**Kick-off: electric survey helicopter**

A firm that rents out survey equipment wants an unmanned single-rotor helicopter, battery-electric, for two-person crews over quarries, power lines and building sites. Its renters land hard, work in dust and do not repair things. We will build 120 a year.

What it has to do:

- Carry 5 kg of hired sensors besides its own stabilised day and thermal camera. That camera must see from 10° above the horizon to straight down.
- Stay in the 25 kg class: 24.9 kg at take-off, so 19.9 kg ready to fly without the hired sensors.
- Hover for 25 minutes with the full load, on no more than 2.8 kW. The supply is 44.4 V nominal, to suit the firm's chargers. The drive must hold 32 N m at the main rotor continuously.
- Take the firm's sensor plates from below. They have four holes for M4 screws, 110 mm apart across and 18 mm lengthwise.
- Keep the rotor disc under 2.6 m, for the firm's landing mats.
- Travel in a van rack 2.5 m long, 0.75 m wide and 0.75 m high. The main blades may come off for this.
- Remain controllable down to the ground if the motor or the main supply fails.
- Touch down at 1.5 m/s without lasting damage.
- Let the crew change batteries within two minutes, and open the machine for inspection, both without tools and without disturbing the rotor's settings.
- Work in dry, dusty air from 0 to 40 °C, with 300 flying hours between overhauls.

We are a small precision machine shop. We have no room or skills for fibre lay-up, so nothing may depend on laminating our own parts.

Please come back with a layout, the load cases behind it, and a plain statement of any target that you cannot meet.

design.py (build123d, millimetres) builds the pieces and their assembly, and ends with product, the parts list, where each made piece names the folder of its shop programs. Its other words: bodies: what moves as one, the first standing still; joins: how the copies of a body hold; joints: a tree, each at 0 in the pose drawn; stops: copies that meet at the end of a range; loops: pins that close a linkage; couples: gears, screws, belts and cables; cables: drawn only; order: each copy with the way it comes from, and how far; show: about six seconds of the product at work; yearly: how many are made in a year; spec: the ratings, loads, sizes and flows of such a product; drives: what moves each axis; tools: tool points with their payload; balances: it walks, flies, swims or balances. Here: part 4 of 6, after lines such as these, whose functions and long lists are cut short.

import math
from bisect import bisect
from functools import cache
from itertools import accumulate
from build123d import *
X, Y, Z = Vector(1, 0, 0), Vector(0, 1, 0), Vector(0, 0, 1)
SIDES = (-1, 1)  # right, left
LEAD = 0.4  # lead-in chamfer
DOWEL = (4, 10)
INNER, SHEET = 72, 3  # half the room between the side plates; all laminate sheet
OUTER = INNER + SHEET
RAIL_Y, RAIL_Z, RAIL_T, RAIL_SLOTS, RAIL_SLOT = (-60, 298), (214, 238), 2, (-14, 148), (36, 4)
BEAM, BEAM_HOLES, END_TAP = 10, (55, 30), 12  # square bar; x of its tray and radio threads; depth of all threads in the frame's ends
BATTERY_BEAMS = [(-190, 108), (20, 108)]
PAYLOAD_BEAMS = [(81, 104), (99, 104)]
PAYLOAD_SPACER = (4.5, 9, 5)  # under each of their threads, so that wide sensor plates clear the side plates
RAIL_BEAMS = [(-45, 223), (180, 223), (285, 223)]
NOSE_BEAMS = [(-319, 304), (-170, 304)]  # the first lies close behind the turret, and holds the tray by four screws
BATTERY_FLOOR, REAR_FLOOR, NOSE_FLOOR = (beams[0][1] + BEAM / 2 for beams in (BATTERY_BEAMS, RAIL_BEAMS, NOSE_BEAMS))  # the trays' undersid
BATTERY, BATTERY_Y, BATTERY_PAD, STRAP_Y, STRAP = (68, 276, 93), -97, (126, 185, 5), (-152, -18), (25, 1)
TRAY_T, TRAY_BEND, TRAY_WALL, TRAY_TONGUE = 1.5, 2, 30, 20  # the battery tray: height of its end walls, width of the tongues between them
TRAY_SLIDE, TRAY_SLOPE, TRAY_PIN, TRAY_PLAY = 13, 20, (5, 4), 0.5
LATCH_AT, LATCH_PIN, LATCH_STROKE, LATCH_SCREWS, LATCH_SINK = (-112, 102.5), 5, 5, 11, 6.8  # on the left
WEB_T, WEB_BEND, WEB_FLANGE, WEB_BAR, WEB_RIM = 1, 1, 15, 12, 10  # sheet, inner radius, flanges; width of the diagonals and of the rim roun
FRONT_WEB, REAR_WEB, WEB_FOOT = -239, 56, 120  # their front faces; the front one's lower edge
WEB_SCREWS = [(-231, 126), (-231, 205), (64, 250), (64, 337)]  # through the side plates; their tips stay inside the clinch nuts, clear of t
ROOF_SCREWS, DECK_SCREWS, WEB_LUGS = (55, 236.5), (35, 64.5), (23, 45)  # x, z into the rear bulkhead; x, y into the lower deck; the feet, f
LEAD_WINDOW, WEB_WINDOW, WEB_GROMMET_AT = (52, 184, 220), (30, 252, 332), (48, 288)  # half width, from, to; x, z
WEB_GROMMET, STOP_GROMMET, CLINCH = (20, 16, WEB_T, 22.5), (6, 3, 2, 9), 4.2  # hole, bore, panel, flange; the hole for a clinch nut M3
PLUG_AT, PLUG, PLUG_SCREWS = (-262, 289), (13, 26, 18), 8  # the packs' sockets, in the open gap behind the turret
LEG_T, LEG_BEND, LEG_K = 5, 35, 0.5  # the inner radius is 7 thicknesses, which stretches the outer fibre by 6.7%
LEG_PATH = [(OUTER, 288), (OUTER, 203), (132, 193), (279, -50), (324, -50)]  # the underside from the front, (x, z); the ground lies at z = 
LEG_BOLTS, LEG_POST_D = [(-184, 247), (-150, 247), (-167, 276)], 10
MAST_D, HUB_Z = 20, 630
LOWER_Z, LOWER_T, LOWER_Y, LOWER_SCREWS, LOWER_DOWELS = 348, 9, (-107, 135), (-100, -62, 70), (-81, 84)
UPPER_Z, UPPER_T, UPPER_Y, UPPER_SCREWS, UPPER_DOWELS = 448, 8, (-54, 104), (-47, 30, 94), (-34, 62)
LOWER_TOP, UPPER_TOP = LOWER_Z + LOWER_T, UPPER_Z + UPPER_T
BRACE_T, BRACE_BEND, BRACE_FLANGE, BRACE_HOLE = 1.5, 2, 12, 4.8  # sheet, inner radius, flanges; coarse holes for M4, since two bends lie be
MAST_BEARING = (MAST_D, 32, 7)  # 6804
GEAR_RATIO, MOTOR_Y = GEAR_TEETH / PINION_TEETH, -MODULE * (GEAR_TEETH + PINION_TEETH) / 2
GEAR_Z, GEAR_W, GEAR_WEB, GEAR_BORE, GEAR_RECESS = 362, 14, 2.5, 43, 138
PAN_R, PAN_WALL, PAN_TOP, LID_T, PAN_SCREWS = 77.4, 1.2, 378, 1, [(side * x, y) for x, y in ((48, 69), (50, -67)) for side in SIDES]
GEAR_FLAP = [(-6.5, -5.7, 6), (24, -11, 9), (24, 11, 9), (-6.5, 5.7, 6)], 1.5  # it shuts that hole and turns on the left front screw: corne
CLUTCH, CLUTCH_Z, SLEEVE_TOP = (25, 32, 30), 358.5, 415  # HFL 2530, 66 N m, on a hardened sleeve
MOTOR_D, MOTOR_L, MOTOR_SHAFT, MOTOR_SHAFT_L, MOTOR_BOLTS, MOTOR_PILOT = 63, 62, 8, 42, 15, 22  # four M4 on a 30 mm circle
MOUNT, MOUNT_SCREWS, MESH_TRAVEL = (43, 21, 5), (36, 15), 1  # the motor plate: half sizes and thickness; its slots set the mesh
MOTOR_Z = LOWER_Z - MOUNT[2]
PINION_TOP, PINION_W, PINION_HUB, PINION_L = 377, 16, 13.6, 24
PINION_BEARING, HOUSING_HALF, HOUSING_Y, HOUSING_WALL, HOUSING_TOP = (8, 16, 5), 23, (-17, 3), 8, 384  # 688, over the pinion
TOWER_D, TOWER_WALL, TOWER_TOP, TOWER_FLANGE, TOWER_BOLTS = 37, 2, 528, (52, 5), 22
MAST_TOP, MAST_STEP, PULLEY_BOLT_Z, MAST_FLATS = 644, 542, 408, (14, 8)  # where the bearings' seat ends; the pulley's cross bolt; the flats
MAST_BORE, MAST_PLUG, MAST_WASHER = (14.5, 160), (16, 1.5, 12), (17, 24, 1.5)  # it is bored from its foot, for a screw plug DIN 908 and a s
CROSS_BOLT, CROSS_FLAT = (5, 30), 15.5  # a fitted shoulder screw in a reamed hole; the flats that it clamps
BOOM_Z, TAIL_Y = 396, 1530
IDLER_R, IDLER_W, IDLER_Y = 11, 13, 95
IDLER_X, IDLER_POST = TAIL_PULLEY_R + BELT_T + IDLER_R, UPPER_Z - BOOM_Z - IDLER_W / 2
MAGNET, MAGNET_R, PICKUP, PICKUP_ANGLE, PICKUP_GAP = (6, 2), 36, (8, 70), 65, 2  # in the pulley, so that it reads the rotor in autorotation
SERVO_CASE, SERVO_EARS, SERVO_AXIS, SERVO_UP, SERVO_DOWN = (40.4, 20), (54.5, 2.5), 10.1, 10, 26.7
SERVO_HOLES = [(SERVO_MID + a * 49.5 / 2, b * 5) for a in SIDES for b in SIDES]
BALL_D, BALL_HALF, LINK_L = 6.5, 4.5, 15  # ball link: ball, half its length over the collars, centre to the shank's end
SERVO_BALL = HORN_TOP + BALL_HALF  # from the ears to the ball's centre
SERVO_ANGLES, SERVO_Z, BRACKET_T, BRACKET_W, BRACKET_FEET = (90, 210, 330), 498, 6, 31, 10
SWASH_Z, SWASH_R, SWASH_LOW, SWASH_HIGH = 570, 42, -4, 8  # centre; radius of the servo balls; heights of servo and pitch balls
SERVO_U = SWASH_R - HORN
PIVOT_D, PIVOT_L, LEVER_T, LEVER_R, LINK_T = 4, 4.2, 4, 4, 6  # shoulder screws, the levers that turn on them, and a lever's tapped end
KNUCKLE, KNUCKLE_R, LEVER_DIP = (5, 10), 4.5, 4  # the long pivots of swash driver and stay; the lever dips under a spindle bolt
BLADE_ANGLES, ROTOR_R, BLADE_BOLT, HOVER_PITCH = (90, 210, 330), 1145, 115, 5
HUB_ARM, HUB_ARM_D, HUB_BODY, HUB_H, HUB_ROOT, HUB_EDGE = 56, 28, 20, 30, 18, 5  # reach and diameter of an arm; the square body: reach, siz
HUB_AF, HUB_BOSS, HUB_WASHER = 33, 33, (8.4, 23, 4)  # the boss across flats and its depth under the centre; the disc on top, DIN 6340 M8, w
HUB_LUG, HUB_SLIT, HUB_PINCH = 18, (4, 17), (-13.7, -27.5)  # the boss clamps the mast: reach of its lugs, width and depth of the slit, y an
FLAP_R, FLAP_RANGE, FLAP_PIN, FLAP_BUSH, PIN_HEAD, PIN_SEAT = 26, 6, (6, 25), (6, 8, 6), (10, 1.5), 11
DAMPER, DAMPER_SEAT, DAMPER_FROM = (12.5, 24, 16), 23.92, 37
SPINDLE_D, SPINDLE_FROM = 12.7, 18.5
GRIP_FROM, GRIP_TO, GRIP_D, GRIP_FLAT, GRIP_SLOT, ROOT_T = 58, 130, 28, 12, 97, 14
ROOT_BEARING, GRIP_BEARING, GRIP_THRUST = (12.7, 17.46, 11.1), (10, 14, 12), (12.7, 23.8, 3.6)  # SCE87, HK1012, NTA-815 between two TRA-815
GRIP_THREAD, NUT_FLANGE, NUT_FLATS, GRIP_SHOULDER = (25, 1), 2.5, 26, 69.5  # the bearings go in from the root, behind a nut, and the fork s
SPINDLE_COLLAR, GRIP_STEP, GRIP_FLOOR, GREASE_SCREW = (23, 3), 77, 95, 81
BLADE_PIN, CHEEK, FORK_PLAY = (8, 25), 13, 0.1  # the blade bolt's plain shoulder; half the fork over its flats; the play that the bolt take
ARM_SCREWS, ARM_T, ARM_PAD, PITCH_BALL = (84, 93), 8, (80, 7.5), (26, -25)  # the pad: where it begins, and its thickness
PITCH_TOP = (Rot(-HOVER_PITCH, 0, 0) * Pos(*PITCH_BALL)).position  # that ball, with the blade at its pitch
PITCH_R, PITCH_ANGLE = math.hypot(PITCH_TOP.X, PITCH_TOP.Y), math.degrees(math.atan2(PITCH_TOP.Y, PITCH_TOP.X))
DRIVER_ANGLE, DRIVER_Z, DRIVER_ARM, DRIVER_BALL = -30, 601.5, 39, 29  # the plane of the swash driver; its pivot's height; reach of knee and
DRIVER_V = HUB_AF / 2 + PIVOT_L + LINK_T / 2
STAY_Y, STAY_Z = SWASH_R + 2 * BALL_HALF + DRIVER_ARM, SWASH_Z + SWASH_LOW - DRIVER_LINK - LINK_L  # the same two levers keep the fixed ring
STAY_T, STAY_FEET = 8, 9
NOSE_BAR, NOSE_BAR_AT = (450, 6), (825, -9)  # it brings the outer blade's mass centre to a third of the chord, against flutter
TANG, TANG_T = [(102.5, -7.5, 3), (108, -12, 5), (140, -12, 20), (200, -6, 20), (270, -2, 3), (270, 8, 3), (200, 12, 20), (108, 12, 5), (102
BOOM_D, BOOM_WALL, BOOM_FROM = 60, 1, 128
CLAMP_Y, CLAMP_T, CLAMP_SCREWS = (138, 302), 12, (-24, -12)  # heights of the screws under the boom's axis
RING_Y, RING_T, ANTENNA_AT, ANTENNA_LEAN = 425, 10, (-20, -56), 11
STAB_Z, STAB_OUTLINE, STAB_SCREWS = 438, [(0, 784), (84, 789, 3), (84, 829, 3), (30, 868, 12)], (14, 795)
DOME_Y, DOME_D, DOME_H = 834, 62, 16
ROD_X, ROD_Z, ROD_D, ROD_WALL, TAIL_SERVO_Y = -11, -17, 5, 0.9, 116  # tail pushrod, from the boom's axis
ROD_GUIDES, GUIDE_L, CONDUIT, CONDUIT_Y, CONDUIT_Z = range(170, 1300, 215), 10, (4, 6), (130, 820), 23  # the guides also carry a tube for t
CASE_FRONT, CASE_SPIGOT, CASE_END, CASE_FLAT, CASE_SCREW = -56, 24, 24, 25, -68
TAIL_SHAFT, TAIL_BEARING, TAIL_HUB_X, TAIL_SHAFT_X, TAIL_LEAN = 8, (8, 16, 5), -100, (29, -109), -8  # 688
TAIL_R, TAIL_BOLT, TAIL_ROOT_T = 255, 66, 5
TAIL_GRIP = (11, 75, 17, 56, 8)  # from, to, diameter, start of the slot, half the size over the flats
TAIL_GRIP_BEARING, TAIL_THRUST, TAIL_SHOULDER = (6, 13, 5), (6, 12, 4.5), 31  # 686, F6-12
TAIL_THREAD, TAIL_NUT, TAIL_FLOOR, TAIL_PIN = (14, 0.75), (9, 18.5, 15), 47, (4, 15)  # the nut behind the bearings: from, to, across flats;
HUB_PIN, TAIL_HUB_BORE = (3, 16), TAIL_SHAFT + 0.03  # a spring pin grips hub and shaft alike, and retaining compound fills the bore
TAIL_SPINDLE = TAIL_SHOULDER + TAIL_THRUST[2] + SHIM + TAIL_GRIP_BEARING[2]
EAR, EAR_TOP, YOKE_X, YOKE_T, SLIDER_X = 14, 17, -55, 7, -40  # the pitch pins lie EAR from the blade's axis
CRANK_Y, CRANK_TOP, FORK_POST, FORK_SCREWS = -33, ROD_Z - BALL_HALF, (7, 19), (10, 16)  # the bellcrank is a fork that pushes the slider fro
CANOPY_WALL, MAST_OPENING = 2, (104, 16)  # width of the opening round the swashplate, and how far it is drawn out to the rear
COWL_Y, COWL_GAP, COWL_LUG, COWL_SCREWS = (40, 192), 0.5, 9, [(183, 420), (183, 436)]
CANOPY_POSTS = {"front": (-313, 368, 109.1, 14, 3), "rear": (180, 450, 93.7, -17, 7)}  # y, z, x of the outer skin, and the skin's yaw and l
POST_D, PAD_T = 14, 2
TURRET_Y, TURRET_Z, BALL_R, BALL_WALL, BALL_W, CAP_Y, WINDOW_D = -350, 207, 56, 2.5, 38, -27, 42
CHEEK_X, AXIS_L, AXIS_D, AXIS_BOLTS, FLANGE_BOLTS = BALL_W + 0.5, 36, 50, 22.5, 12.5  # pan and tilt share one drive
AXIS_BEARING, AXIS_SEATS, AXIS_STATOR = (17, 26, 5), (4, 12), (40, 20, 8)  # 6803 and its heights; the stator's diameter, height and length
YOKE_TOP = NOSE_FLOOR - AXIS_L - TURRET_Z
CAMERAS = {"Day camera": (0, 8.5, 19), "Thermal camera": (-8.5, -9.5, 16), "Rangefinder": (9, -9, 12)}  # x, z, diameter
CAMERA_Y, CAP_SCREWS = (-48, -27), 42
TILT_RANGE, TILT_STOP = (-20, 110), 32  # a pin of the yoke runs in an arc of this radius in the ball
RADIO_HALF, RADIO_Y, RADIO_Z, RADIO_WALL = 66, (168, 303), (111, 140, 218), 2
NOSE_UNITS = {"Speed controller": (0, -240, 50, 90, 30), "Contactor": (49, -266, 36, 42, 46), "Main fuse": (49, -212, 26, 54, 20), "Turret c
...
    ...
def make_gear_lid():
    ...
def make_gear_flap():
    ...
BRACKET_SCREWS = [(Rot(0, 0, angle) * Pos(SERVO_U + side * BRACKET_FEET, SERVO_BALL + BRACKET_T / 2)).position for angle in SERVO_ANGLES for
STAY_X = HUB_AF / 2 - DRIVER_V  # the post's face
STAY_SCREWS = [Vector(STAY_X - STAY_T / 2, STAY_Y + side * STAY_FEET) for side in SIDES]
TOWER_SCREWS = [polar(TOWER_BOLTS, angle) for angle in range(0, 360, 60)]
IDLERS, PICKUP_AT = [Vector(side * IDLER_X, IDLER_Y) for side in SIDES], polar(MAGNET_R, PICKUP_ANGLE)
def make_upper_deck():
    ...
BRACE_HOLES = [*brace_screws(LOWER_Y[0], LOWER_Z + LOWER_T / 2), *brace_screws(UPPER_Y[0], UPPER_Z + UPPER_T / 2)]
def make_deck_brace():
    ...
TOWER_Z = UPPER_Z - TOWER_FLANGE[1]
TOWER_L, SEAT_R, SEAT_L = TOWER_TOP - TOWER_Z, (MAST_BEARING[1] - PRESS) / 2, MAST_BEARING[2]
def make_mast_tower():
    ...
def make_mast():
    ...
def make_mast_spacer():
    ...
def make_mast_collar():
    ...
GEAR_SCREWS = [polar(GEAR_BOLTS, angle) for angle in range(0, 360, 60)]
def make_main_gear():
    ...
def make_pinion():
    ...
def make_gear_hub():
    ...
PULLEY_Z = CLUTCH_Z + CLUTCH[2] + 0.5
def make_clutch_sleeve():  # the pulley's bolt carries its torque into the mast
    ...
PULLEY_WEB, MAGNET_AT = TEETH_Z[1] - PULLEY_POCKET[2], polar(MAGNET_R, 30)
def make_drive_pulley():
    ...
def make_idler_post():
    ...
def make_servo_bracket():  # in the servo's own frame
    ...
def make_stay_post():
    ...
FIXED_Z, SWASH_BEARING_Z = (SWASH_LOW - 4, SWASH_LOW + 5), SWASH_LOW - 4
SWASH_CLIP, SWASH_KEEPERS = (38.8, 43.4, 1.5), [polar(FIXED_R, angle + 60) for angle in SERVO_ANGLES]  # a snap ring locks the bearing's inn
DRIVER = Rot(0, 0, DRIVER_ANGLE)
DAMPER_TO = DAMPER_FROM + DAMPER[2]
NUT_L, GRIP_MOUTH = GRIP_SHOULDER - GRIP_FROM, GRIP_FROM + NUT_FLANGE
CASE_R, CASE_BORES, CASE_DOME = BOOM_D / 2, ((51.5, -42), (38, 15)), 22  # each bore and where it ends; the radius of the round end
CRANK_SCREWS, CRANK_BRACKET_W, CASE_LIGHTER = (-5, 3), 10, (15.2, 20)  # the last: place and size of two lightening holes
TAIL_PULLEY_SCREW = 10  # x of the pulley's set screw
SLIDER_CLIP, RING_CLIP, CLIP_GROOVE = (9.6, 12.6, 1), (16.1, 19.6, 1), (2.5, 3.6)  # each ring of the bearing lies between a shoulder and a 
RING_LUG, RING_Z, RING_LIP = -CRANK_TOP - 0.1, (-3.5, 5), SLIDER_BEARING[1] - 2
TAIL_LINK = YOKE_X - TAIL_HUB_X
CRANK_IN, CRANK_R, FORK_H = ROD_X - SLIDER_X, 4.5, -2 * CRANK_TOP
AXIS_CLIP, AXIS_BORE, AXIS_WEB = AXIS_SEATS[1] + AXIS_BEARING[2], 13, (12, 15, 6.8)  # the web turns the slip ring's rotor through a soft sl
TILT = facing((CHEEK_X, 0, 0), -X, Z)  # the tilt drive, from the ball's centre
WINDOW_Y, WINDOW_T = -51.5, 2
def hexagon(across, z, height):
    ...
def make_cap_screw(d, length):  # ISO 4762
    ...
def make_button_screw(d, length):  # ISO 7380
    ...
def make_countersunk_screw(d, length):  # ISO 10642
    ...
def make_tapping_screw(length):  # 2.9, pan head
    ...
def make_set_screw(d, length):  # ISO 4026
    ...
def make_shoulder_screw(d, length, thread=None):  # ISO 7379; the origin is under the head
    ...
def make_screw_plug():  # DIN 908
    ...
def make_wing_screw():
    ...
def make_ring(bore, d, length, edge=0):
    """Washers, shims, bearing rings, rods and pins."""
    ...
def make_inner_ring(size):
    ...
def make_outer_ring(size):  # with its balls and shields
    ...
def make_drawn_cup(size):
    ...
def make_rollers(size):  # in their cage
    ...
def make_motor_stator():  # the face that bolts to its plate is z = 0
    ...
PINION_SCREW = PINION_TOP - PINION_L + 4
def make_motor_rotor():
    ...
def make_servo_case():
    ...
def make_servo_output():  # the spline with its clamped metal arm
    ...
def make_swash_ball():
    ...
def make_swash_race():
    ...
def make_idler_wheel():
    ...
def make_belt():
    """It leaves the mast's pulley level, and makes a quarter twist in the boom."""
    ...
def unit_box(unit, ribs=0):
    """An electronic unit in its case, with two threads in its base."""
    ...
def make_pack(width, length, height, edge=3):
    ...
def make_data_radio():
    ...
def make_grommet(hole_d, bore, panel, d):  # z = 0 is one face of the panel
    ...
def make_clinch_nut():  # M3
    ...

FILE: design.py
@cache
def make_strap():
    foot = TRAY_T + BATTERY_PAD[2]
    loop = lambda t: outline(mirrored([(FLOOR_HALF + t, -t, 0.05 + t), (FLOOR_HALF + t, TRAY_T - t / 2), (BATTERY[0] + t, foot - t / 2), (BATTERY[0] + t, foot + BATTERY[2] + t, 3 + t)]), Plane.XZ)
    with BuildPart() as strap:
        extrude(loop(STRAP[1]) - loop(0), STRAP[0] / 2, both=True)
    return strap.part


LATCH_L, LATCH_TIP = 18, BATTERY[0] + 0.7 - OUTER  # its tip lets the packs pass


@cache
def make_latch_body():
    with BuildPart() as body:
        with BuildSketch():
            SlotCenterToCenter(2 * LATCH_SCREWS, 11)
        extrude(amount=5)
        rod((0, 0, 0), Z, 11, LATCH_L)
        hole((0, 0, 0), Z, LATCH_PIN + 0.05, LATCH_L)
        hole((0, 0, 2), Z, 8.1, LATCH_STROKE + 2)
        for side in SIDES:
            hole((side * LATCH_SCREWS, 0, 0), Z, 3, 5)
    return body.part


@cache
def make_latch_pin():
    r = LATCH_PIN / 2
    with BuildPart() as pin:
        turned(chamfered([(0, LATCH_TIP), (r, LATCH_TIP, 1), (r, 2), (4, 2), (4, 4), (r, 4), (r, LATCH_L), (5, LATCH_L), (5, LATCH_L + 5), (9, LATCH_L + 8), (9, LATCH_L + 12, 1.5), (0, LATCH_L + 12)]))
    return pin.part


PLUG_NOSE, PLUG_L = (9, 22, 5), 24


@cache
def make_battery_socket():  # +x lies on the side plate, and the mouth is below
    width, length, height = PLUG
    with BuildPart() as case:
        Box(*PLUG)
        extrude(Pos(0, 0, -height / 2) * window(*((-v / 2, v / 2) for v in PLUG_NOSE[:2]), 3), PLUG_NOSE[2], dir=Z, mode=Mode.SUBTRACT)
        for side in SIDES:
            hole((width / 2, side * PLUG_SCREWS, 0), -X, 3, 7)
    return case.part


@cache
def make_battery_plug():
    width, length, height = PLUG
    with BuildPart() as plug:
        extrude(Pos(0, 0, -height / 2) * window((0.5 - width / 2, width / 2 - 0.5), (-length / 2, length / 2), 3), PLUG_L, dir=-Z)
        extrude(Pos(0, 0, -height / 2) * window(*((-v / 2, v / 2) for v in PLUG_NOSE[:2]), 3), PLUG_NOSE[2], dir=Z)
    return plug.part


@cache
def make_dome():
    with BuildPart() as dome:
        turned([(0, 0), (DOME_D / 2, 0), (DOME_D / 2, 9, 5), (14, DOME_H, 30), (0, DOME_H)])
    return dome.part


def panel_part(thread, reach, d, length):
    """A plug or socket: its thread points to -z through the panel."""
    with BuildPart() as part:
        turned(chamfered([(0, -reach), (thread / 2, -reach, 0.3), (thread / 2, 0), (d / 2, 0), (d / 2, length, 1), (0, length)]))
    return part.part


def make_panel_nut(thread, across):
    with BuildPart() as nut:
        hexagon(across, 0, 2.5)
        hole((0, 0, 0), Z, thread, 2.5)
    return nut.part


@cache
def make_antenna():
    with BuildPart() as whip:
        turned([(0, 0), (5.5, 0), (5.5, 30), (4.5, 118, 4), (0, 118)])
    return whip.part


@cache
def make_standoff():
    with BuildPart() as standoff:
        hexagon(5.5, 0, STANDOFF)
        hole((0, 0, 0), Z, 3, STANDOFF)
    return standoff.part


@cache
def make_encoder_reader():
    with BuildPart() as reader:
        add(make_ring(25.2, AXIS_STATOR[0] - 0.06, 4))
        block((4, 30), (-30, 30), (0, 4), Mode.SUBTRACT)
    return reader.part


@cache
def make_slip_ring_case():
    with BuildPart() as case:
        turned([(2.55, -22), (6.2, -22), (6.2, 0), (11, 0), (11, 2.4), (6.2, 2.4), (6.2, 5), (0, 5), (0, -8), (2.55, -8)])
    return case.part


@cache
def make_insert():
    return make_ring(4, 5, 6).mirror(Plane.XY)


# ---------------------------------------------------------------- where each copy stands

def ups(points, z):
    return [Pos(p[0], p[1], z) for p in map(tuple, points)]


def downs(points, z):
    return [facing((p[0], p[1], z), -Z) for p in map(tuple, points)]


def outside(points, x=OUTER):
    return [facing((side * x, y, z), side * X) for side in SIDES for y, z in points]


def each(frames, *places):
    return [frame * place for frame in frames for place in places]


def radial(r):
    """In a blade's frame: a round piece on the pitch axis."""
    return Pos(r, 0, 0) * Rot(0, 90, 0)


ROTOR = Pos(0, 0, HUB_Z) * Rot(0, 0, BLADE_ANGLES[0])
BLADES = [Pos(0, 0, HUB_Z) * Rot(0, 0, angle) for angle in BLADE_ANGLES]
GRIPS = [place * Rot(-HOVER_PITCH, 0, 0) for place in BLADES]
STAY = Pos(-DRIVER_V, STAY_Y, 0) * Rot(0, 0, -90)
SWASH = Pos(0, 0, SWASH_Z) * Rot(0, 0, BLADE_ANGLES[0])
SCISSOR = Rot(0, 0, BLADE_ANGLES[0]) * DRIVER
SERVO_SIDES = [Rot(0, 0, angle) for angle in SERVO_ANGLES]
SERVOS = [*each(SERVO_SIDES, facing((SERVO_U, SERVO_BALL, SERVO_Z), -Y, Z)), Pos(0, 0, LOWER_TOP) * TAIL_SERVO]
TAIL = Pos(0, TAIL_Y, BOOM_Z)
TAIL_CASE_AT, TAIL_ROTOR = TAIL * Rot(-90, 0, 0), TAIL * Rot(TAIL_LEAN, 0, 0)
TAIL_BLADES = [TAIL_ROTOR * Pos(TAIL_HUB_X, 0, 0) * Rot(angle, 0, 0) for angle in (0, 180)]
TURRET = Pos(0, TURRET_Y, TURRET_Z)
AXES = [TURRET * Pos(0, 0, YOKE_TOP), TURRET * TILT]  # pan, tilt
RING = facing((0, RING_Y + RING_T / 2, BOOM_Z), -Y, X)
ANTENNA = RING * facing((*ANTENNA_AT, RING_T / 2), polar(1, -90 - ANTENNA_LEAN))
POSTS = {which: [Pos(side * post_seat(which)[0].X, *tuple(post_seat(which)[0])[1:]) * turn for side, turn in zip(SIDES, (Rot(0, 0, 180) * Rot(2 * math.degrees(math.atan2(post_seat(which)[1].Z, post_seat(which)[1].Y)) + 180, 0, 0).inverse(), Rot()))]
         for which in CANOPY_POSTS}
POST_ENDS = [post_end(which, side) for which in CANOPY_POSTS for side in SIDES]
PANEL = {"plug": facing(RADIO_PLUG, -Y), "jack": facing(RADIO_JACK, Y), "key": facing(ARMING_KEY, X)}
KNEE, DRIVER_END = Vector(DRIVER_ARM, DRIVER_V, DRIVER_Z), Vector(DRIVER_BALL, DRIVER_V, SWASH_Z + SWASH_HIGH)
LEVERS = [SCISSOR * Pos(0, 0, DRIVER_Z), STAY * Pos(0, 0, STAY_Z)]
LEVER_SCREWS = [facing((0, HUB_AF / 2 + KNUCKLE[1], 0), Y), facing((DRIVER_ARM, HUB_AF / 2 + 0.1 + LEVER_T + KNUCKLE[1], 0), Y)]
CRANK = TAIL * Pos(SLIDER_X, CRANK_Y, CRANK_TOP - LEVER_T)
SLIDER_AT, MOTOR_AT, LATCH = TAIL * facing((SLIDER_X, 0, 0), -X, -Y), Pos(0, MOTOR_Y, MOTOR_Z), facing((OUTER, *LATCH_AT), X, Y)
PACK_PLUGS = [Pos(side * (INNER - PLUG[0] / 2), *PLUG_AT) * Rot(0, 0, 90 - 90 * side) for side in SIDES]


def link_end(frame, centre, toward, out):
    """The places of a ball link's eye, and of its ball, whose z points to the screw's head."""
    return frame * facing(centre, toward, out), frame * facing(centre, out)


LINK_ENDS = [*(link_end(f, (SWASH_R, 0, z), way, out) for f in SERVO_SIDES for z, way, out in ((SERVO_Z, Z, -Y), (SWASH_Z + SWASH_LOW, -Z, X))),  # 1 to 6: servo links
             *(link_end(f, (PITCH_TOP.X, PITCH_TOP.Y, z), way, out) for f in BLADES for z, way, out in ((SWASH_Z + SWASH_HIGH - HUB_Z, Z, polar(1, PITCH_ANGLE)), (PITCH_TOP.Z, -Z, -Y))),  # 7 to 12: pitch links
             link_end(SCISSOR, DRIVER_END, KNEE - DRIVER_END, Y),  # 13: swash driver
             link_end(Pos(ROD_X, 0, BOOM_Z + ROD_Z), (0, TAIL_SERVO_Y, 0), Y, Z), link_end(Pos(ROD_X, 0, BOOM_Z + ROD_Z), (0, TAIL_Y + CRANK_Y, 0), -Y, Z),  # 14, 15: tail pushrod
             link_end(STAY, (DRIVER_ARM, DRIVER_V, SWASH_Z + SWASH_LOW), -Z, -X)]  # 16: stay
EYES, BALLS = (list(places) for places in zip(*LINK_ENDS))
BALLS[7:12:2] = each(GRIPS, facing(PITCH_BALL, -Y))
ROD_START = LINK_L - 8  # from a ball's centre to the tip of its rod
SERVO_ROD, PITCH_ROD = SWASH_Z + SWASH_LOW - SERVO_Z - 2 * ROD_START, round(HUB_Z + PITCH_TOP.Z - SWASH_Z - SWASH_HIGH - 2 * ROD_START)
ALONG_BOOM = lambda y: Pos(0, y, BOOM_Z) * Rot(-90, 0, 0)
MAST_BEARINGS = [Pos(0, 0, z) for z in (LOWER_Z, TOWER_TOP - SEAT_L)]
ROOT_BEARINGS, GRIP_BEARINGS = (each(BLADES, radial(r)) for r in (GRIP_FROM + (NUT_L - ROOT_BEARING[2]) / 2, GRIP_FLOOR - GRIP_BEARING[2]))
FLAP_HINGES = each(BLADES, Pos(FLAP_R, 0, 0))
TAIL_BEARINGS = [TAIL * facing((side * CASE_FLAT, 0, 0), -side * X) for side in SIDES]
TAIL_GRIP_BEARINGS = each(TAIL_BLADES, Pos(0, 0, TAIL_NUT[1]), Pos(0, 0, TAIL_SPINDLE - TAIL_GRIP_BEARING[2]))
AXIS_BEARINGS = each(AXES, *(Pos(0, 0, z) for z in AXIS_SEATS))
NOSE_TOP, REAR_TOP, PACK_Z = NOSE_FLOOR + SHEET, REAR_FLOOR + SHEET, BATTERY_FLOOR + TRAY_T + BATTERY_PAD[2]

DRAWN = {
    "Side plate": [facing((x, 0, 0), X, Y) for x in (-OUTER, INNER)],
    "Rail": [facing((x, 0, 0), X, Y) for x in (-OUTER - RAIL_T, OUTER)],
    "Cross beam": [Pos(0, y, z) for y, z in PAYLOAD_BEAMS + RAIL_BEAMS + NOSE_BEAMS], "Battery beam": [Pos(0, y, z) for y, z in BATTERY_BEAMS],
    "Payload spacer": downs(tray_screws(PAYLOAD_BEAMS), PAYLOAD_BEAMS[0][1] - BEAM / 2),
    "Leg post": [facing((-INNER, y, z), X) for y, z in LEG_BOLTS],
    "Right leg": [Pos()], "Left leg": [Pos()],
    "Leg bolt": outside(LEG_BOLTS, OUTER + LEG_T),
    "Deck screw": outside(FRAME_HOLES[7:13]), "Clamp screw": outside(FRAME_HOLES[13:]), "Beam screw": outside(PAYLOAD_BEAMS + NOSE_BEAMS), "Deck dowel": outside(DECK_DOWELS, OUTER - DOWEL[1]),
    "Battery screw": outside(BATTERY_BEAMS, INNER - TRAY_PLAY + TRAY_PIN[1]), "Rail screw": outside(RAIL_BEAMS, OUTER + RAIL_T),
    "Front bulkhead": [Pos()], "Rear bulkhead": [Pos()], "Tray guide": [Pos(0, FRONT_WEB) * Rot(0, 0, 180), Pos(0, REAR_WEB + WEB_T)],
    "Clinch nut": [*(facing((side * (INNER - WEB_T), y, z), -side * X) for y, z in WEB_SCREWS for side in SIDES), *(facing((x, REAR_WEB - WEB_T, z), -Y) for x, z in both_sides(*ROOF_SCREWS))],
    "Web screw": [*(facing((side * OUTER, y, z), side * X) for y, z in WEB_SCREWS for side in SIDES), *(facing((x, REAR_WEB + WEB_T, z), Y) for x, z in both_sides(*ROOF_SCREWS))],
    "Bulkhead screw": [*downs(both_sides(*DECK_SCREWS), LOWER_Z - WEB_T), *ups(tray_screws([ROOF_BEAM]), REAR_FLOOR + WEB_T), *ups(tray_screws([FOOT_BEAM], BEAM_HOLES[1]), FOOT_Z + WEB_T)],
    "Bulkhead grommet": [facing((x, REAR_WEB, z), -Y) for x, z in both_sides(*WEB_GROMMET_AT)],
    "Battery latch": [LATCH], "Latch pin": [LATCH], "Latch screw": [facing((INNER, y, z), -X) for y, z in LATCH_HOLES],
    "Battery socket": PACK_PLUGS, "Battery plug": PACK_PLUGS, "Socket screw": outside(PLUG_HOLES),
    "Battery tray": [Pos(0, 0, BATTERY_FLOOR)], "Rear tray": [Pos(0, 0, REAR_FLOOR)], "Nose tray": [Pos(0, 0, NOSE_FLOOR)],
    "Tray screw": [*ups(tray_screws(BATTERY_BEAMS), BATTERY_FLOOR + TRAY_T), *ups(tray_screws(RAIL_BEAMS[1:]), REAR_TOP), *ups(NOSE_SCREWS, NOSE_TOP)],
    "Battery pad": [Pos(0, sum(y for y, z in BATTERY_BEAMS) / 2, BATTERY_FLOOR + TRAY_T)],
    "Battery pack": [Pos(side * BATTERY[0] / 2, BATTERY_Y, PACK_Z) for side in SIDES],
    "Battery strap": [Pos(0, y, BATTERY_FLOOR) for y in STRAP_Y],
    **{name: [Pos(*unit[:2], NOSE_TOP)] for name, unit in NOSE_UNITS.items()},
    "Unit screw": downs([p for unit in NOSE_UNITS.values() for p in unit_screws(unit)], NOSE_FLOOR),
    "Lead clip": ups(LEAD_CLIPS, NOSE_TOP), "Clip screw": downs(LEAD_CLIPS, NOSE_FLOOR), "Loom guide": [facing((side * INNER, *LOOM_AT), -side * X, Z) for side in SIDES],
    "Cable bush": [Pos(side * CABLE_WAY[0], CABLE_WAY[1], LOWER_TOP) for side in SIDES],
    "Autopilot pad": [Pos(*AUTOPILOT[:2], REAR_TOP)], "Autopilot": [Pos(*AUTOPILOT[:2], REAR_TOP + 3)], "Backup battery": [Pos(*BACKUP[:2], REAR_TOP)],
    "Standoff": ups(BOARD_SCREWS, REAR_TOP), "Power board": [Pos(*BOARD_AT, REAR_TOP + STANDOFF)],
    "Board screw": [*downs(BOARD_SCREWS, REAR_FLOOR), *ups(BOARD_SCREWS, REAR_TOP + STANDOFF + BOARD[2])],
    "Avionics cover": [Pos()], "Cover screw": outside(COVER_SCREWS), "Cover insert": outside(COVER_SCREWS, INNER - 0.2), "Rear cowl": [Pos()], "Cowl screw": outside(COWL_SCREWS),
    "Radio case": [Pos()], "Radio lid": [Pos()], "Data radio": [Pos(RADIO_AT)], "Radio foot screw": downs([RADIO_AT + at for at in RADIO_HOLES], RADIO_Z[0]), "Stop grommet": [facing(STOP_LEAD, -Y)],
    "Radio screw": downs(tray_screws(RAIL_BEAMS[1:], BEAM_HOLES[1]), RADIO_ROOF), "Lid screw": downs(LID_SCREWS, RADIO_Z[0] + LID_SINK[1]),
    "Radio plug": [PANEL["plug"]], "Antenna jack": [PANEL["jack"]], "Arming switch": [PANEL["key"]],
    "Plug nut": [PANEL["plug"] * Pos(0, 0, -RADIO_WALL) * Rot(180, 0, 0)], "Switch nut": [PANEL["key"] * Pos(0, 0, -RADIO_WALL) * Rot(180, 0, 0)],
    "Jack nut": [PANEL["jack"] * Pos(0, 0, -RADIO_WALL) * Rot(180, 0, 0), ANTENNA * Pos(0, 0, -6) * Rot(180, 0, 0)],
    "Canopy": [Pos()], "Rear grille": [Pos()], "Front grille": [Pos()], "Front post": POSTS["front"], "Rear post": POSTS["rear"],
    "Post insert": each(POST_ENDS, Pos(0, 0, -CANOPY_WALL - PAD_T)), "Canopy washer": each(POST_ENDS, Pos(0, 0, -CANOPY_WALL - PAD_T)), "Canopy screw": POST_ENDS,
    "Post screw": [facing((side * INNER, *tuple(post_seat(which)[0])[1:]), -side * X) for which in CANOPY_POSTS for side in SIDES],
    # main drive
    "Lower deck": [Pos(0, 0, LOWER_Z)], "Upper deck": [Pos(0, 0, UPPER_Z)], "Mast tower": [Pos(0, 0, TOWER_Z)], "Tower screw": downs(TOWER_SCREWS, TOWER_Z),
    "Deck brace": [Pos()], "Brace screw, thread lock": [facing(at - Y * BRACE_T, -Y) for at in BRACE_HOLES],
    "Mast bearing inner": MAST_BEARINGS, "Mast bearing outer": MAST_BEARINGS,
    "Motor plate": [MOTOR_AT], "Motor stator": [MOTOR_AT], "Motor rotor": [MOTOR_AT * Rot(0, 0, -90)], "Motor screw": each([MOTOR_AT], *ups(MOTOR_SCREWS, MOUNT[2])),
    "Mount screw": each([MOTOR_AT], *downs(MOUNT_HOLES, 0)), "Pinion": [facing((0, MOTOR_Y, PINION_TOP), -Z, -Y)],
    "Pinion housing": [Pos(0, MOTOR_Y, LOWER_Z)], "Housing dowel": each([MOTOR_AT], *ups(HOUSING_DOWELS, 0)), "Housing bolt": each([Pos(0, MOTOR_Y)], *ups(HOUSING_BOLTS, HOUSING_TOP)),
    **{f"Pinion bearing {ring}": [Pos(0, MOTOR_Y, HOUSING_TOP - PINION_BEARING[2])] for ring in ("inner", "outer")},
    "Main gear": [Pos(0, 0, GEAR_Z)], "Gear screw": downs(GEAR_SCREWS, GEAR_Z), **{name: [Pos(0, 0, CLUTCH_Z)] for name in ("Gear hub", "Sprag clutch", "Clutch rollers", "Clutch sleeve")},
    "Gear pan": [Pos(0, 0, LOWER_TOP)], "Gear lid": [Pos(0, 0, PAN_TOP)], "Pan screw": ups(PAN_SCREWS[:3], PAN_TOP + LID_T),
    "Gear flap": [Pos(0, 0, PAN_TOP + LID_T)], "Gear flap screw": ups(PAN_SCREWS[3:], PAN_TOP + LID_T + GEAR_FLAP[1]),

    "Speed magnet": ups([MAGNET_AT], PULLEY_Z + PULLEY_WEB - MAGNET[1]), "Speed pickup": ups([PICKUP_AT], PULLEY_Z + PULLEY_WEB + PICKUP_GAP), "Pickup nut": ups([PICKUP_AT], UPPER_TOP),
    "Mast": [Pos(0, 0, LOWER_Z) * Rot(0, 0, BLADE_ANGLES[0])], "Mast spacer": [Pos(0, 0, LOWER_Z + SEAT_L)], "Mast collar": [Pos(0, 0, TOWER_TOP) * Rot(0, 0, -90)],
    "Mast washer": [facing((0, 0, LOWER_Z), -Z)], "Mast screw": [facing((0, 0, LOWER_Z - MAST_WASHER[2]), -Z)],
    "Pinion screw": [facing((0, MOTOR_Y - MOTOR_SHAFT / 2 + 0.6 - 4, PINION_SCREW), -Y)],
    "Set screw": [TAIL_ROTOR * facing((TAIL_PULLEY_SCREW, 0, 0.6 - TAIL_SHAFT / 2 - 4), -Z), facing((0, -MAST_D / 2 - 4, TOWER_TOP + 5), -Y)],
    "Drive pulley": [Pos(0, 0, PULLEY_Z)], "Pulley bolt": [facing((CROSS_FLAT, 0, PULLEY_BOLT_Z), X)],
    "Cross washer": [facing((-CROSS_FLAT, 0, PULLEY_BOLT_Z), -X)], "Locknut": [facing((-CROSS_FLAT - 0.8, 0, PULLEY_BOLT_Z), -X)],
    "Idler post": ups(IDLERS, UPPER_Z - IDLER_POST), "Idler sleeve": ups(IDLERS, BOOM_Z - IDLER_W / 2), "Idler wheel": ups(IDLERS, BOOM_Z),
    "Idler axle": downs(IDLERS, BOOM_Z - IDLER_W / 2), "Idler post screw": ups(IDLERS, UPPER_TOP), "Tail belt": [Pos(0, 0, BOOM_Z)],
    # servos and swashplate
    "Servo bracket": SERVOS[:3], "Servo case": SERVOS, "Servo output": each(SERVOS, Rot(0, 0, -90)),
    "Servo screw": each(SERVOS, *ups(SERVO_HOLES, SERVO_EARS[1])), "Bracket screw": downs(BRACKET_SCREWS + STAY_SCREWS, UPPER_Z),
    "Stay post": [facing((STAY_X - STAY_T, STAY_Y, UPPER_TOP), X, Y)], "Stay screw": [BALLS[15] * Pos(0, 0, BALL_HALF)],
    "Swash ball": [SWASH], "Swash race": [SWASH], "Swash turning ring": [SWASH], "Swash fixed ring": [Pos(0, 0, SWASH_Z)],
    "Swash bearing inner": [Pos(0, 0, SWASH_Z + SWASH_BEARING_Z)], "Swash bearing outer": [Pos(0, 0, SWASH_Z + SWASH_BEARING_Z)],
    "Swash clip": [Pos(0, 0, SWASH_Z + SWASH_BEARING_Z - SWASH_CLIP[2])], "Keeper washer": downs(SWASH_KEEPERS, SWASH_Z + FIXED_Z[0]), "Keeper screw": downs(SWASH_KEEPERS, SWASH_Z + FIXED_Z[0] - 0.8),
    "Link eye": EYES, "Link ball": BALLS, "Ball screw": each([BALLS[0], *BALLS[2:14]], Pos(0, 0, BALL_HALF)),
    "Servo rod": each(EYES[0:6:2], Pos(0, 0, ROD_START + SERVO_ROD)), "Pitch rod": each(EYES[6:12:2], Pos(0, 0, ROD_START + PITCH_ROD)),
    "Driver stud": each([EYES[12], EYES[15]], Pos(0, 0, ROD_START + 12)), "Pushrod stud": each(EYES[13:15], Pos(0, 0, ROD_START + 30)),
    "Driver arm": each(LEVERS, facing((0, HUB_AF / 2 + 0.1, 0), Y, X)),
    "Driver link": [place * facing((DRIVER_ARM, DRIVER_V - LINK_T / 2, 0), Y, way) for place, way in zip(LEVERS, (DRIVER_END - KNEE, Z))],
    "Lever screw": each(LEVERS, *LEVER_SCREWS),
    "Pivot screw": [*each(TAIL_BLADES, *(Pos(x, EAR, EAR_TOP + PIVOT_L) for x in (TAIL_LINK, 0))),  # 1 to 4: tail links; 5, 6: bellcrank; 7, 8: slider ring
                    *(TAIL * facing((SLIDER_X, y, side * (RING_LUG + PIVOT_L)), side * Z) for y in (CRANK_Y, 0) for side in SIDES)],
    # head
    "Rotor hub": [ROTOR], "Hub washer": [ROTOR * Pos(0, 0, HUB_H / 2)], "Hub bolt": [ROTOR * Pos(0, 0, HUB_H / 2 + HUB_WASHER[2])], "Hub pinch screw": [ROTOR * facing((HUB_H / 2, *HUB_PINCH), X)],
    "Spindle bolt": each(FLAP_HINGES, facing(Y * -FLAP_PIN[1] / 2, -Y)), "Flap bush": each(FLAP_HINGES, *(facing(Y * side * (FLAP_PIN[1] / 2 - FLAP_BUSH[2]), Y * side) for side in SIDES)),
    "Spindle washer": each(FLAP_HINGES, facing(Y * FLAP_PIN[1] / 2, Y)), "Spindle nut": each(FLAP_HINGES, facing(Y * (FLAP_PIN[1] / 2 + 1), Y)),
    "Spindle": each(BLADES, radial(SPINDLE_FROM)), "Flap damper": each(BLADES, radial(DAMPER_FROM)), "Root shim": each(BLADES, radial(DAMPER_TO + 0.1)),
    "Blade grip": each(GRIPS, radial(GRIP_MOUTH)), "Grip nut": each(GRIPS, radial(GRIP_FROM)), "Grease screw": each(GRIPS, Pos(GREASE_SCREW, 0, GRIP_D / 2)),
    "Root bearing inner": ROOT_BEARINGS, "Root bearing outer": ROOT_BEARINGS, "Grip bearing inner": GRIP_BEARINGS, "Grip bearing outer": GRIP_BEARINGS,
    "Grip thrust cage": each(BLADES, radial(GRIP_SHOULDER)), "Grip thrust race": each(BLADES, radial(GRIP_SHOULDER + 0.7 * GRIP_THRUST[2])),
    "Pitch arm": GRIPS, "Arm screw": each(GRIPS, *(facing((r, -GRIP_FLAT - ARM_PAD[1], 0), -Y) for r in ARM_SCREWS)),
    "Blade upper half": GRIPS, "Blade lower half": GRIPS, "Nose bar": each(GRIPS, Pos(*NOSE_BAR_AT)), "Blade tang": each(GRIPS, Pos(0, 0, -TANG_T / 2)),
    "Blade bush": each(GRIPS, Pos(BLADE_BOLT, 0, -ROOT_T / 2)), "Blade bolt": each(GRIPS, Pos(BLADE_BOLT, 0, CHEEK)),
    "Blade washer": each(GRIPS, facing((BLADE_BOLT, 0, -CHEEK), -Z)), "Blade nut": each(GRIPS, facing((BLADE_BOLT, 0, -CHEEK - 1.6), -Z)),
    # boom
    "Boom": [ALONG_BOOM(BOOM_FROM)], "Boom clamp": [facing((0, y + CLAMP_T / 2, BOOM_Z), -Y, X) for y in CLAMP_Y],
    "Pinch screw": [facing((-CLAMP_LUG[0], y, PINCH_Z), -X) for y in CLAMP_Y], "Boom screw": [facing((0, CLAMP_Y[1], BOOM_Z + CLAMP_FOOT), -Z)],
    "Boom ring": [RING], "Ring screw": [RING * facing((7, -41, RING_T / 2), X)], "Antenna base": [ANTENNA], "Antenna": [ANTENNA * Pos(0, 0, 14)],
    "Fin": [Pos()], "Spine": [Pos()], "Stabiliser": [Pos(0, 0, STAB_Z)], "Satellite antenna": [Pos(0, DOME_Y, STAB_Z + SHEET)],
    "Stabiliser screw": [Pos(side * STAB_SCREWS[0], STAB_SCREWS[1], STAB_Z + SHEET) for side in SIDES],
    "Rod guide": [ALONG_BOOM(y - GUIDE_L / 2) for y in ROD_GUIDES], "Guide screw": [facing((BOOM_D / 2, y, BOOM_Z), X) for y in ROD_GUIDES],
    "Conduit": [ALONG_BOOM(CONDUIT_Y[0]) * Pos(0, -CONDUIT_Z)], "Pushrod": [EYES[13] * Pos(0, 0, LINK_L)],
    # tail rotor
    "Tail case": [TAIL_CASE_AT], "Case screw": [TAIL_CASE_AT * facing(way * CASE_R + Z * CASE_SCREW, way) for way in CASE_SCREW_WAYS],
    "Tail bearing inner": TAIL_BEARINGS, "Tail bearing outer": TAIL_BEARINGS, "E-clip": [TAIL * facing((side * CASE_FLAT, 0, 0), side * X, Y * side) for side in SIDES],
    "Tail shaft": [TAIL_ROTOR * facing((TAIL_SHAFT_X[0], 0, 0), -X, Z)], "Tail pulley": [TAIL_ROTOR * facing((0, 0, 0), -X, Z)],
    "Tail hub": TAIL_BLADES[:1], "Hub pin": [TAIL_BLADES[0] * facing((0, -HUB_PIN[1] / 2, 0), Y)], "Tail grip": each(TAIL_BLADES, Pos(0, 0, TAIL_GRIP[0])),
    "Tail grip bearing inner": TAIL_GRIP_BEARINGS, "Tail grip bearing outer": TAIL_GRIP_BEARINGS,
    "Tail grip nut": each(TAIL_BLADES, Pos(0, 0, TAIL_NUT[0])), "Tail spacer": each(TAIL_BLADES, Pos(0, 0, TAIL_NUT[1] + TAIL_GRIP_BEARING[2])),
    "Tail thrust cage": each(TAIL_BLADES, Pos(0, 0, TAIL_SHOULDER)), "Tail thrust race": each(TAIL_BLADES, Pos(0, 0, TAIL_SHOULDER + 0.7 * TAIL_THRUST[2])),
    "Tail shim": each(TAIL_BLADES, Pos(0, 0, TAIL_SHOULDER + TAIL_THRUST[2])), "Tail washer": each(TAIL_BLADES, Pos(0, 0, TAIL_SPINDLE)), "Tail spindle screw": each(TAIL_BLADES, Pos(0, 0, TAIL_SPINDLE + 0.8)),
    "Tail blade": each(TAIL_BLADES, facing((-TAIL_ROOT_T / 2, 0, 0), X, Z)), "Tail blade bolt": each(TAIL_BLADES, facing((-TAIL_GRIP[4], 0, TAIL_BOLT), -X)),
    "Small locknut": [*each(TAIL_BLADES, facing((TAIL_GRIP[4], 0, TAIL_BOLT), X)), BALLS[14] * Pos(0, 0, BALL_HALF), RING * facing((-7, -41, RING_T / 2), -X)],
    "Pitch slider": [TAIL_ROTOR * facing((SLIDER_X, 0, 0), -X, -Y)], "Slider ring": [SLIDER_AT],
    "Slider bearing inner": [TAIL * facing((SLIDER_X + 2.5, 0, 0), -X)], "Slider bearing outer": [TAIL * facing((SLIDER_X + 2.5, 0, 0), -X)],
    "Slider clip": [SLIDER_AT * Pos(0, 0, -CLIP_GROOVE[0] - SLIDER_CLIP[2])], "Ring clip": [SLIDER_AT * Pos(0, 0, CLIP_GROOVE[0])], "Tail link": each(TAIL_BLADES, Pos(0, EAR, EAR_TOP + 0.1)),
    "Crank fork": [CRANK * facing(Z * (FORK_H + 2 * LEVER_T), -Z, -X)], "Fork screw": each([CRANK], *downs([(0, y) for y in FORK_SCREWS], 0)),
    "Bellcrank": [CRANK], "Crank bolt": [CRANK * facing((CRANK_IN, 0, 0), -Z)], "Bellcrank bracket": [TAIL * Pos(0, CRANK_Y, 0) * Rot(90, 0, 0)],
    "Crank bracket screw": [TAIL * facing((-CASE_FLAT - 4, CRANK_Y, -y), -X) for y in CRANK_SCREWS],
    # turret
    "Axis spacer": each(AXES, Pos(0, 0, AXIS_SEATS[0] + AXIS_BEARING[2])), "Axis housing": AXES, "Axis shaft": AXES, "Axis bearing inner": AXIS_BEARINGS, "Axis bearing outer": AXIS_BEARINGS, "Circlip": each(AXES, Pos(0, 0, AXIS_CLIP)),
    "Axis stator": each(AXES, Pos(0, 0, AXIS_STATOR[1])), "Axis rotor": each(AXES, Pos(0, 0, AXIS_STATOR[1])),
    "Encoder ring": each(AXES, Pos(0, 0, AXIS_L - 6)), "Encoder reader": each(AXES, Pos(0, 0, AXIS_L - 6)),
    "Flange screw": each(AXES, *downs(FLANGE_SCREWS, -3)), "Housing screw": each(AXES, *ups(HOUSING_SCREWS, AXIS_L + 3)),
    "Turret yoke": [TURRET], "Camera ball": [TURRET], "Camera cap": [TURRET], "Camera window": [TURRET * facing((0, WINDOW_Y, 0), Y)],
    **{name: [TURRET * facing((x, CAMERA_Y[0], z), Y)] for name, (x, z, d) in CAMERAS.items()},
    "Cap screw": [TURRET * facing((0, CAP_Y - 2.5, side * CAP_SCREWS), -Y) for side in SIDES], "Tilt pin": [TURRET * facing((-CHEEK_X - 10, 0, 0), X)],
    "Tilt bearing inner": [TURRET * facing((-BALL_W, 0, 0), X)], "Tilt bearing outer": [TURRET * facing((-BALL_W, 0, 0), X)],
    "Slip ring case": [Pos(0, TURRET_Y, NOSE_TOP)], "Slip ring rotor": [Pos(0, TURRET_Y, NOSE_TOP - 27)],
    "Pan cap": AXES[:1], "Slip ring sleeve": [AXES[0] * Pos(0, 0, AXIS_WEB[0])], "Tilt stop": [TURRET * facing((2.5 - BALL_W - DOWEL[1], 0, TILT_STOP), X)],
}
RISE = -LEG_PATH[-1][1]  # from the heights as drawn to those above the ground
AT = {name: each([Pos(0, 0, RISE)], *places) for name, places in DRAWN.items()}


if __name__ == "__main__":
    assembly = Compound(children=[
        *[place * make_side_plate() for place in AT["Side plate"]],  # Side plate
        *[place * make_rail() for place in AT["Rail"]],  # Rail
        *[place * make_cross_beam() for place in AT["Cross beam"]],  # Cross beam
        *[place * make_battery_beam() for place in AT["Battery beam"]],  # Battery beam
        *[place * make_ring(*PAYLOAD_SPACER) for place in AT["Payload spacer"]],  # Payload spacer
        *[place * make_leg_post() for place in AT["Leg post"]],  # Leg post
        *[place * make_right_leg() for place in AT["Right leg"]],  # Right leg
        *[place * make_left_leg() for place in AT["Left leg"]],  # Left leg
        *[place * make_button_screw(5, 20) for place in AT["Leg bolt"]],  # Leg bolt
        *[place * make_button_screw(4, 12) for place in AT["Deck screw"]],  # Deck screw
        *[place * make_ring(0, DOWEL[0], DOWEL[1], LEAD) for place in AT["Deck dowel"]],  # Deck dowel
        *[place * make_button_screw(4, 12) for place in AT["Clamp screw"]],  # Clamp screw
        *[place * make_button_screw(4, 12) for place in AT["Beam screw"]],  # Beam screw
        *[place * make_shoulder_screw(*TRAY_PIN) for place in AT["Battery screw"]],  # Battery screw
        *[place * make_button_screw(4, 16) for place in AT["Rail screw"]],  # Rail screw
        *[place * make_front_bulkhead() for place in AT["Front bulkhead"]],  # Front bulkhead
        *[place * make_rear_bulkhead() for place in AT["Rear bulkhead"]],  # Rear bulkhead
        *[place * make_tray_guide() for place in AT["Tray guide"]],  # Tray guide
        *[place * make_clinch_nut() for place in AT["Clinch nut"]],  # Clinch nut
        *[place * make_button_screw(3, 5) for place in AT["Web screw"]],  # Web screw
        *[place * make_button_screw(4, 8) for place in AT["Bulkhead screw"]],  # Bulkhead screw
        *[place * make_grommet(*WEB_GROMMET) for place in AT["Bulkhead grommet"]],  # Bulkhead grommet
        *[place * make_battery_tray() for place in AT["Battery tray"]],  # Battery tray
        *[place * make_rear_tray() for place in AT["Rear tray"]],  # Rear tray
        *[place * make_nose_tray() for place in AT["Nose tray"]],  # Nose tray
        *[place * make_button_screw(4, 10) for place in AT["Tray screw"]],  # Tray screw
        *[place * make_pack(*BATTERY_PAD, 0) for place in AT["Battery pad"]],  # Battery pad
        *[place * make_pack(*BATTERY) for place in AT["Battery pack"]],  # Battery pack
        *[place * make_strap() for place in AT["Battery strap"]],  # Battery strap
        *[place * make_latch_body() for place in AT["Battery latch"]],  # Battery latch
        *[place * make_latch_pin() for place in AT["Latch pin"]],  # Latch pin
        *[place * make_countersunk_screw(3, 8) for place in AT["Latch screw"]],  # Latch screw
        *[place * make_battery_socket() for place in AT["Battery socket"]],  # Battery socket
        *[place * make_battery_plug() for place in AT["Battery plug"]],  # Battery plug
        *[place * make_button_screw(3, 8) for place in AT["Socket screw"]],  # Socket screw
        *[place * unit_box(NOSE_UNITS["Speed controller"], 7) for place in AT["Speed controller"]],  # Speed controller
        *[place * unit_box(NOSE_UNITS["Contactor"]) for place in AT["Contactor"]],  # Contactor
        *[place * unit_box(NOSE_UNITS["Main fuse"]) for place in AT["Main fuse"]],  # Main fuse
        *[place * unit_box(NOSE_UNITS["Turret controller"]) for place in AT["Turret controller"]],  # Turret controller
        *[place * make_button_screw(3, 8) for place in AT["Unit screw"]],  # Unit screw
        *[place * make_lead_clip() for place in AT["Lead clip"]],  # Lead clip
        *[place * make_tapping_screw(9.5) for place in AT["Clip screw"]],  # Clip screw
        *[place * make_loom_guide() for place in AT["Loom guide"]],  # Loom guide
        *[place * make_cable_bush() for place in AT["Cable bush"]],  # Cable bush
        *[place * make_pack(*AUTOPILOT[2:4], 3, 0) for place in AT["Autopilot pad"]],  # Autopilot pad
        *[place * make_pack(*AUTOPILOT[2:]) for place in AT["Autopilot"]],  # Autopilot
        *[place * make_pack(*BACKUP[2:]) for place in AT["Backup battery"]],  # Backup battery
        *[place * make_standoff() for place in AT["Standoff"]],  # Standoff
        *[place * make_power_board() for place in AT["Power board"]],  # Power board
        *[place * make_button_screw(3, 6) for place in AT["Board screw"]],  # Board screw
        *[place * make_avionics_cover() for place in AT["Avionics cover"]],  # Avionics cover
        *[place * make_wing_screw() for place in AT["Cover screw"]],  # Cover screw
        *[place * make_insert() for place in AT["Cover insert"]],  # Cover insert
        *[place * make_radio_case() for place in AT["Radio case"]],  # Radio case
        *[place * make_radio_lid() for place in AT["Radio lid"]],  # Radio lid
        *[place * make_data_radio() for place in AT["Data radio"]],  # Data radio
        *[place * make_button_screw(3, 8) for place in AT["Radio foot screw"]],  # Radio foot screw
        *[place * make_grommet(*STOP_GROMMET) for place in AT["Stop grommet"]],  # Stop grommet
        *[place * make_button_screw(4, 10) for place in AT["Radio screw"]],  # Radio screw
        *[place * make_tapping_screw(9.5) for place in AT["Lid screw"]],  # Lid screw
        *[place * panel_part(16, 9, 20, 30) for place in AT["Radio plug"]],  # Radio plug
        *[place * panel_part(6.35, 9, 11, 24) for place in AT["Antenna jack"]],  # Antenna jack
        *[place * panel_part(12, 14, 15, 8) for place in AT["Arming switch"]],  # Arming switch
        *[place * make_panel_nut(16, 19) for place in AT["Plug nut"]],  # Plug nut
        *[place * make_panel_nut(12, 14) for place in AT["Switch nut"]],  # Switch nut
        *[place * make_panel_nut(6.35, 8) for place in AT["Jack nut"]],  # Jack nut
        *[place * make_canopy() for place in AT["Canopy"]],  # Canopy
        *[place * make_rear_cowl() for place in AT["Rear cowl"]],  # Rear cowl
        *[place * make_tapping_screw(9.5) for place in AT["Cowl screw"]],  # Cowl screw
        *[place * make_rear_grille() for place in AT["Rear grille"]],  # Rear grille
        *[place * make_front_grille() for place in AT["Front grille"]],  # Front grille
        *[place * make_front_post() for place in AT["Front post"]],  # Front post
        *[place * make_rear_post() for place in AT["Rear post"]],  # Rear post
        *[place * make_insert() for place in AT["Post insert"]],  # Post insert
        *[place * make_ring(4.2, 12, PAD_T) for place in AT["Canopy washer"]],  # Canopy washer
        *[place * make_wing_screw() for place in AT["Canopy screw"]],  # Canopy screw
        *[place * make_tapping_screw(9.5) for place in AT["Post screw"]],  # Post screw
        *[place * make_lower_deck() for place in AT["Lower deck"]],  # Lower deck
        *[place * make_upper_deck() for place in AT["Upper deck"]],  # Upper deck
        *[place * make_deck_brace() for place in AT["Deck brace"]],  # Deck brace
        *[place * make_button_screw(4, 8) for place in AT["Brace screw, thread lock"]],  # Brace screw, thread lock
        *[place * make_mast_tower() for place in AT["Mast tower"]],  # Mast tower
        *[place * make_cap_screw(3, 12) for place in AT["Tower screw"]],  # Tower screw
        *[place * make_inner_ring(MAST_BEARING) for place in AT["Mast bearing inner"]],  # Mast bearing inner
        *[place * make_outer_ring(MAST_BEARING) for place in AT["Mast bearing outer"]],  # Mast bearing outer
        *[place * make_motor_stator() for place in AT["Motor stator"]],  # Motor stator
        *[place * make_motor_rotor() for place in AT["Motor rotor"]],  # Motor rotor
        *[place * make_button_screw(4, 12) for place in AT["Motor screw"]],  # Motor screw
        *[place * make_motor_plate() for place in AT["Motor plate"]],  # Motor plate
        *[place * make_button_screw(4, 12) for place in AT["Mount screw"]],  # Mount screw
        *[place * make_pinion_housing() for place in AT["Pinion housing"]],  # Pinion housing
        *[place * make_ring(0, DOWEL[0], DOWEL[1], LEAD) for place in AT["Housing dowel"]],  # Housing dowel
        *[place * make_cap_screw(4, 40) for place in AT["Housing bolt"]],  # Housing bolt
        *[place * make_inner_ring(PINION_BEARING) for place in AT["Pinion bearing inner"]],  # Pinion bearing inner
        *[place * make_outer_ring(PINION_BEARING) for place in AT["Pinion bearing outer"]],  # Pinion bearing outer
        *[place * make_pinion() for place in AT["Pinion"]],  # Pinion
        *[place * make_main_gear() for place in AT["Main gear"]],  # Main gear
        *[place * make_gear_hub() for place in AT["Gear hub"]],  # Gear hub
        *[place * make_button_screw(4, 8) for place in AT["Gear screw"]],  # Gear screw
        *[place * make_gear_pan() for place in AT["Gear pan"]],  # Gear pan
        *[place * make_gear_lid() for place in AT["Gear lid"]],  # Gear lid
        *[place * make_cap_screw(3, 30) for place in AT["Pan screw"]],  # Pan screw
        *[place * make_gear_flap() for place in AT["Gear flap"]],  # Gear flap
        *[place * panel_part(3, 30, 12, 8) for place in AT["Gear flap screw"]],  # Gear flap screw
        *[place * make_drawn_cup(CLUTCH) for place in AT["Sprag clutch"]],  # Sprag clutch
        *[place * make_rollers(CLUTCH) for place in AT["Clutch rollers"]],  # Clutch rollers
        *[place * make_clutch_sleeve() for place in AT["Clutch sleeve"]],  # Clutch sleeve
        *[place * make_ring(0, *MAGNET) for place in AT["Speed magnet"]],  # Speed magnet
        *[place * make_ring(0, *PICKUP, LEAD) for place in AT["Speed pickup"]],  # Speed pickup
        *[place * make_panel_nut(PICKUP[0], 11) for place in AT["Pickup nut"]],  # Pickup nut
        *[place * make_mast() for place in AT["Mast"]],  # Mast
        *[place * make_mast_spacer() for place in AT["Mast spacer"]],  # Mast spacer
        *[place * make_mast_collar() for place in AT["Mast collar"]],  # Mast collar
        *[place * make_ring(*MAST_WASHER) for place in AT["Mast washer"]],  # Mast washer
        *[place * make_screw_plug() for place in AT["Mast screw"]],  # Mast screw
        *[place * make_set_screw(3, 4) for place in AT["Pinion screw"]],  # Pinion screw
        *[place * make_set_screw(4, 4) for place in AT["Set screw"]],  # Set screw
        *[place * make_drive_pulley() for place in AT["Drive pulley"]],  # Drive pulley
        *[place * make_shoulder_screw(*CROSS_BOLT) for place in AT["Pulley bolt"]],  # Pulley bolt
        *[place * make_idler_post() for place in AT["Idler post"]],  # Idler post
        *[place * make_ring(5, 9, IDLER_W) for place in AT["Idler sleeve"]],  # Idler sleeve
        *[place * make_idler_wheel() for place in AT["Idler wheel"]],  # Idler wheel
        *[place * make_cap_screw(5, 22) for place in AT["Idler axle"]],  # Idler axle
        *[place * make_button_screw(5, 16) for place in AT["Idler post screw"]],  # Idler post screw
        *[place * make_belt() for place in AT["Tail belt"]],  # Tail belt

        *[place * make_servo_bracket() for place in AT["Servo bracket"]],  # Servo bracket
        *[place * make_servo_case() for place in AT["Servo case"]],  # Servo case
        *[place * make_servo_output() for place in AT["Servo output"]],  # Servo output
        *[place * make_button_screw(3, 8) for place in AT["Servo screw"]],  # Servo screw
        *[place * make_cap_screw(3, 14) for place in AT["Bracket screw"]],  # Bracket screw
        *[place * make_stay_post() for place in AT["Stay post"]],  # Stay post
        *[place * make_button_screw(3, 22) for place in AT["Stay screw"]],  # Stay screw
        *[place * make_swash_ball() for place in AT["Swash ball"]],  # Swash ball
        *[place * make_swash_race() for place in AT["Swash race"]],  # Swash race
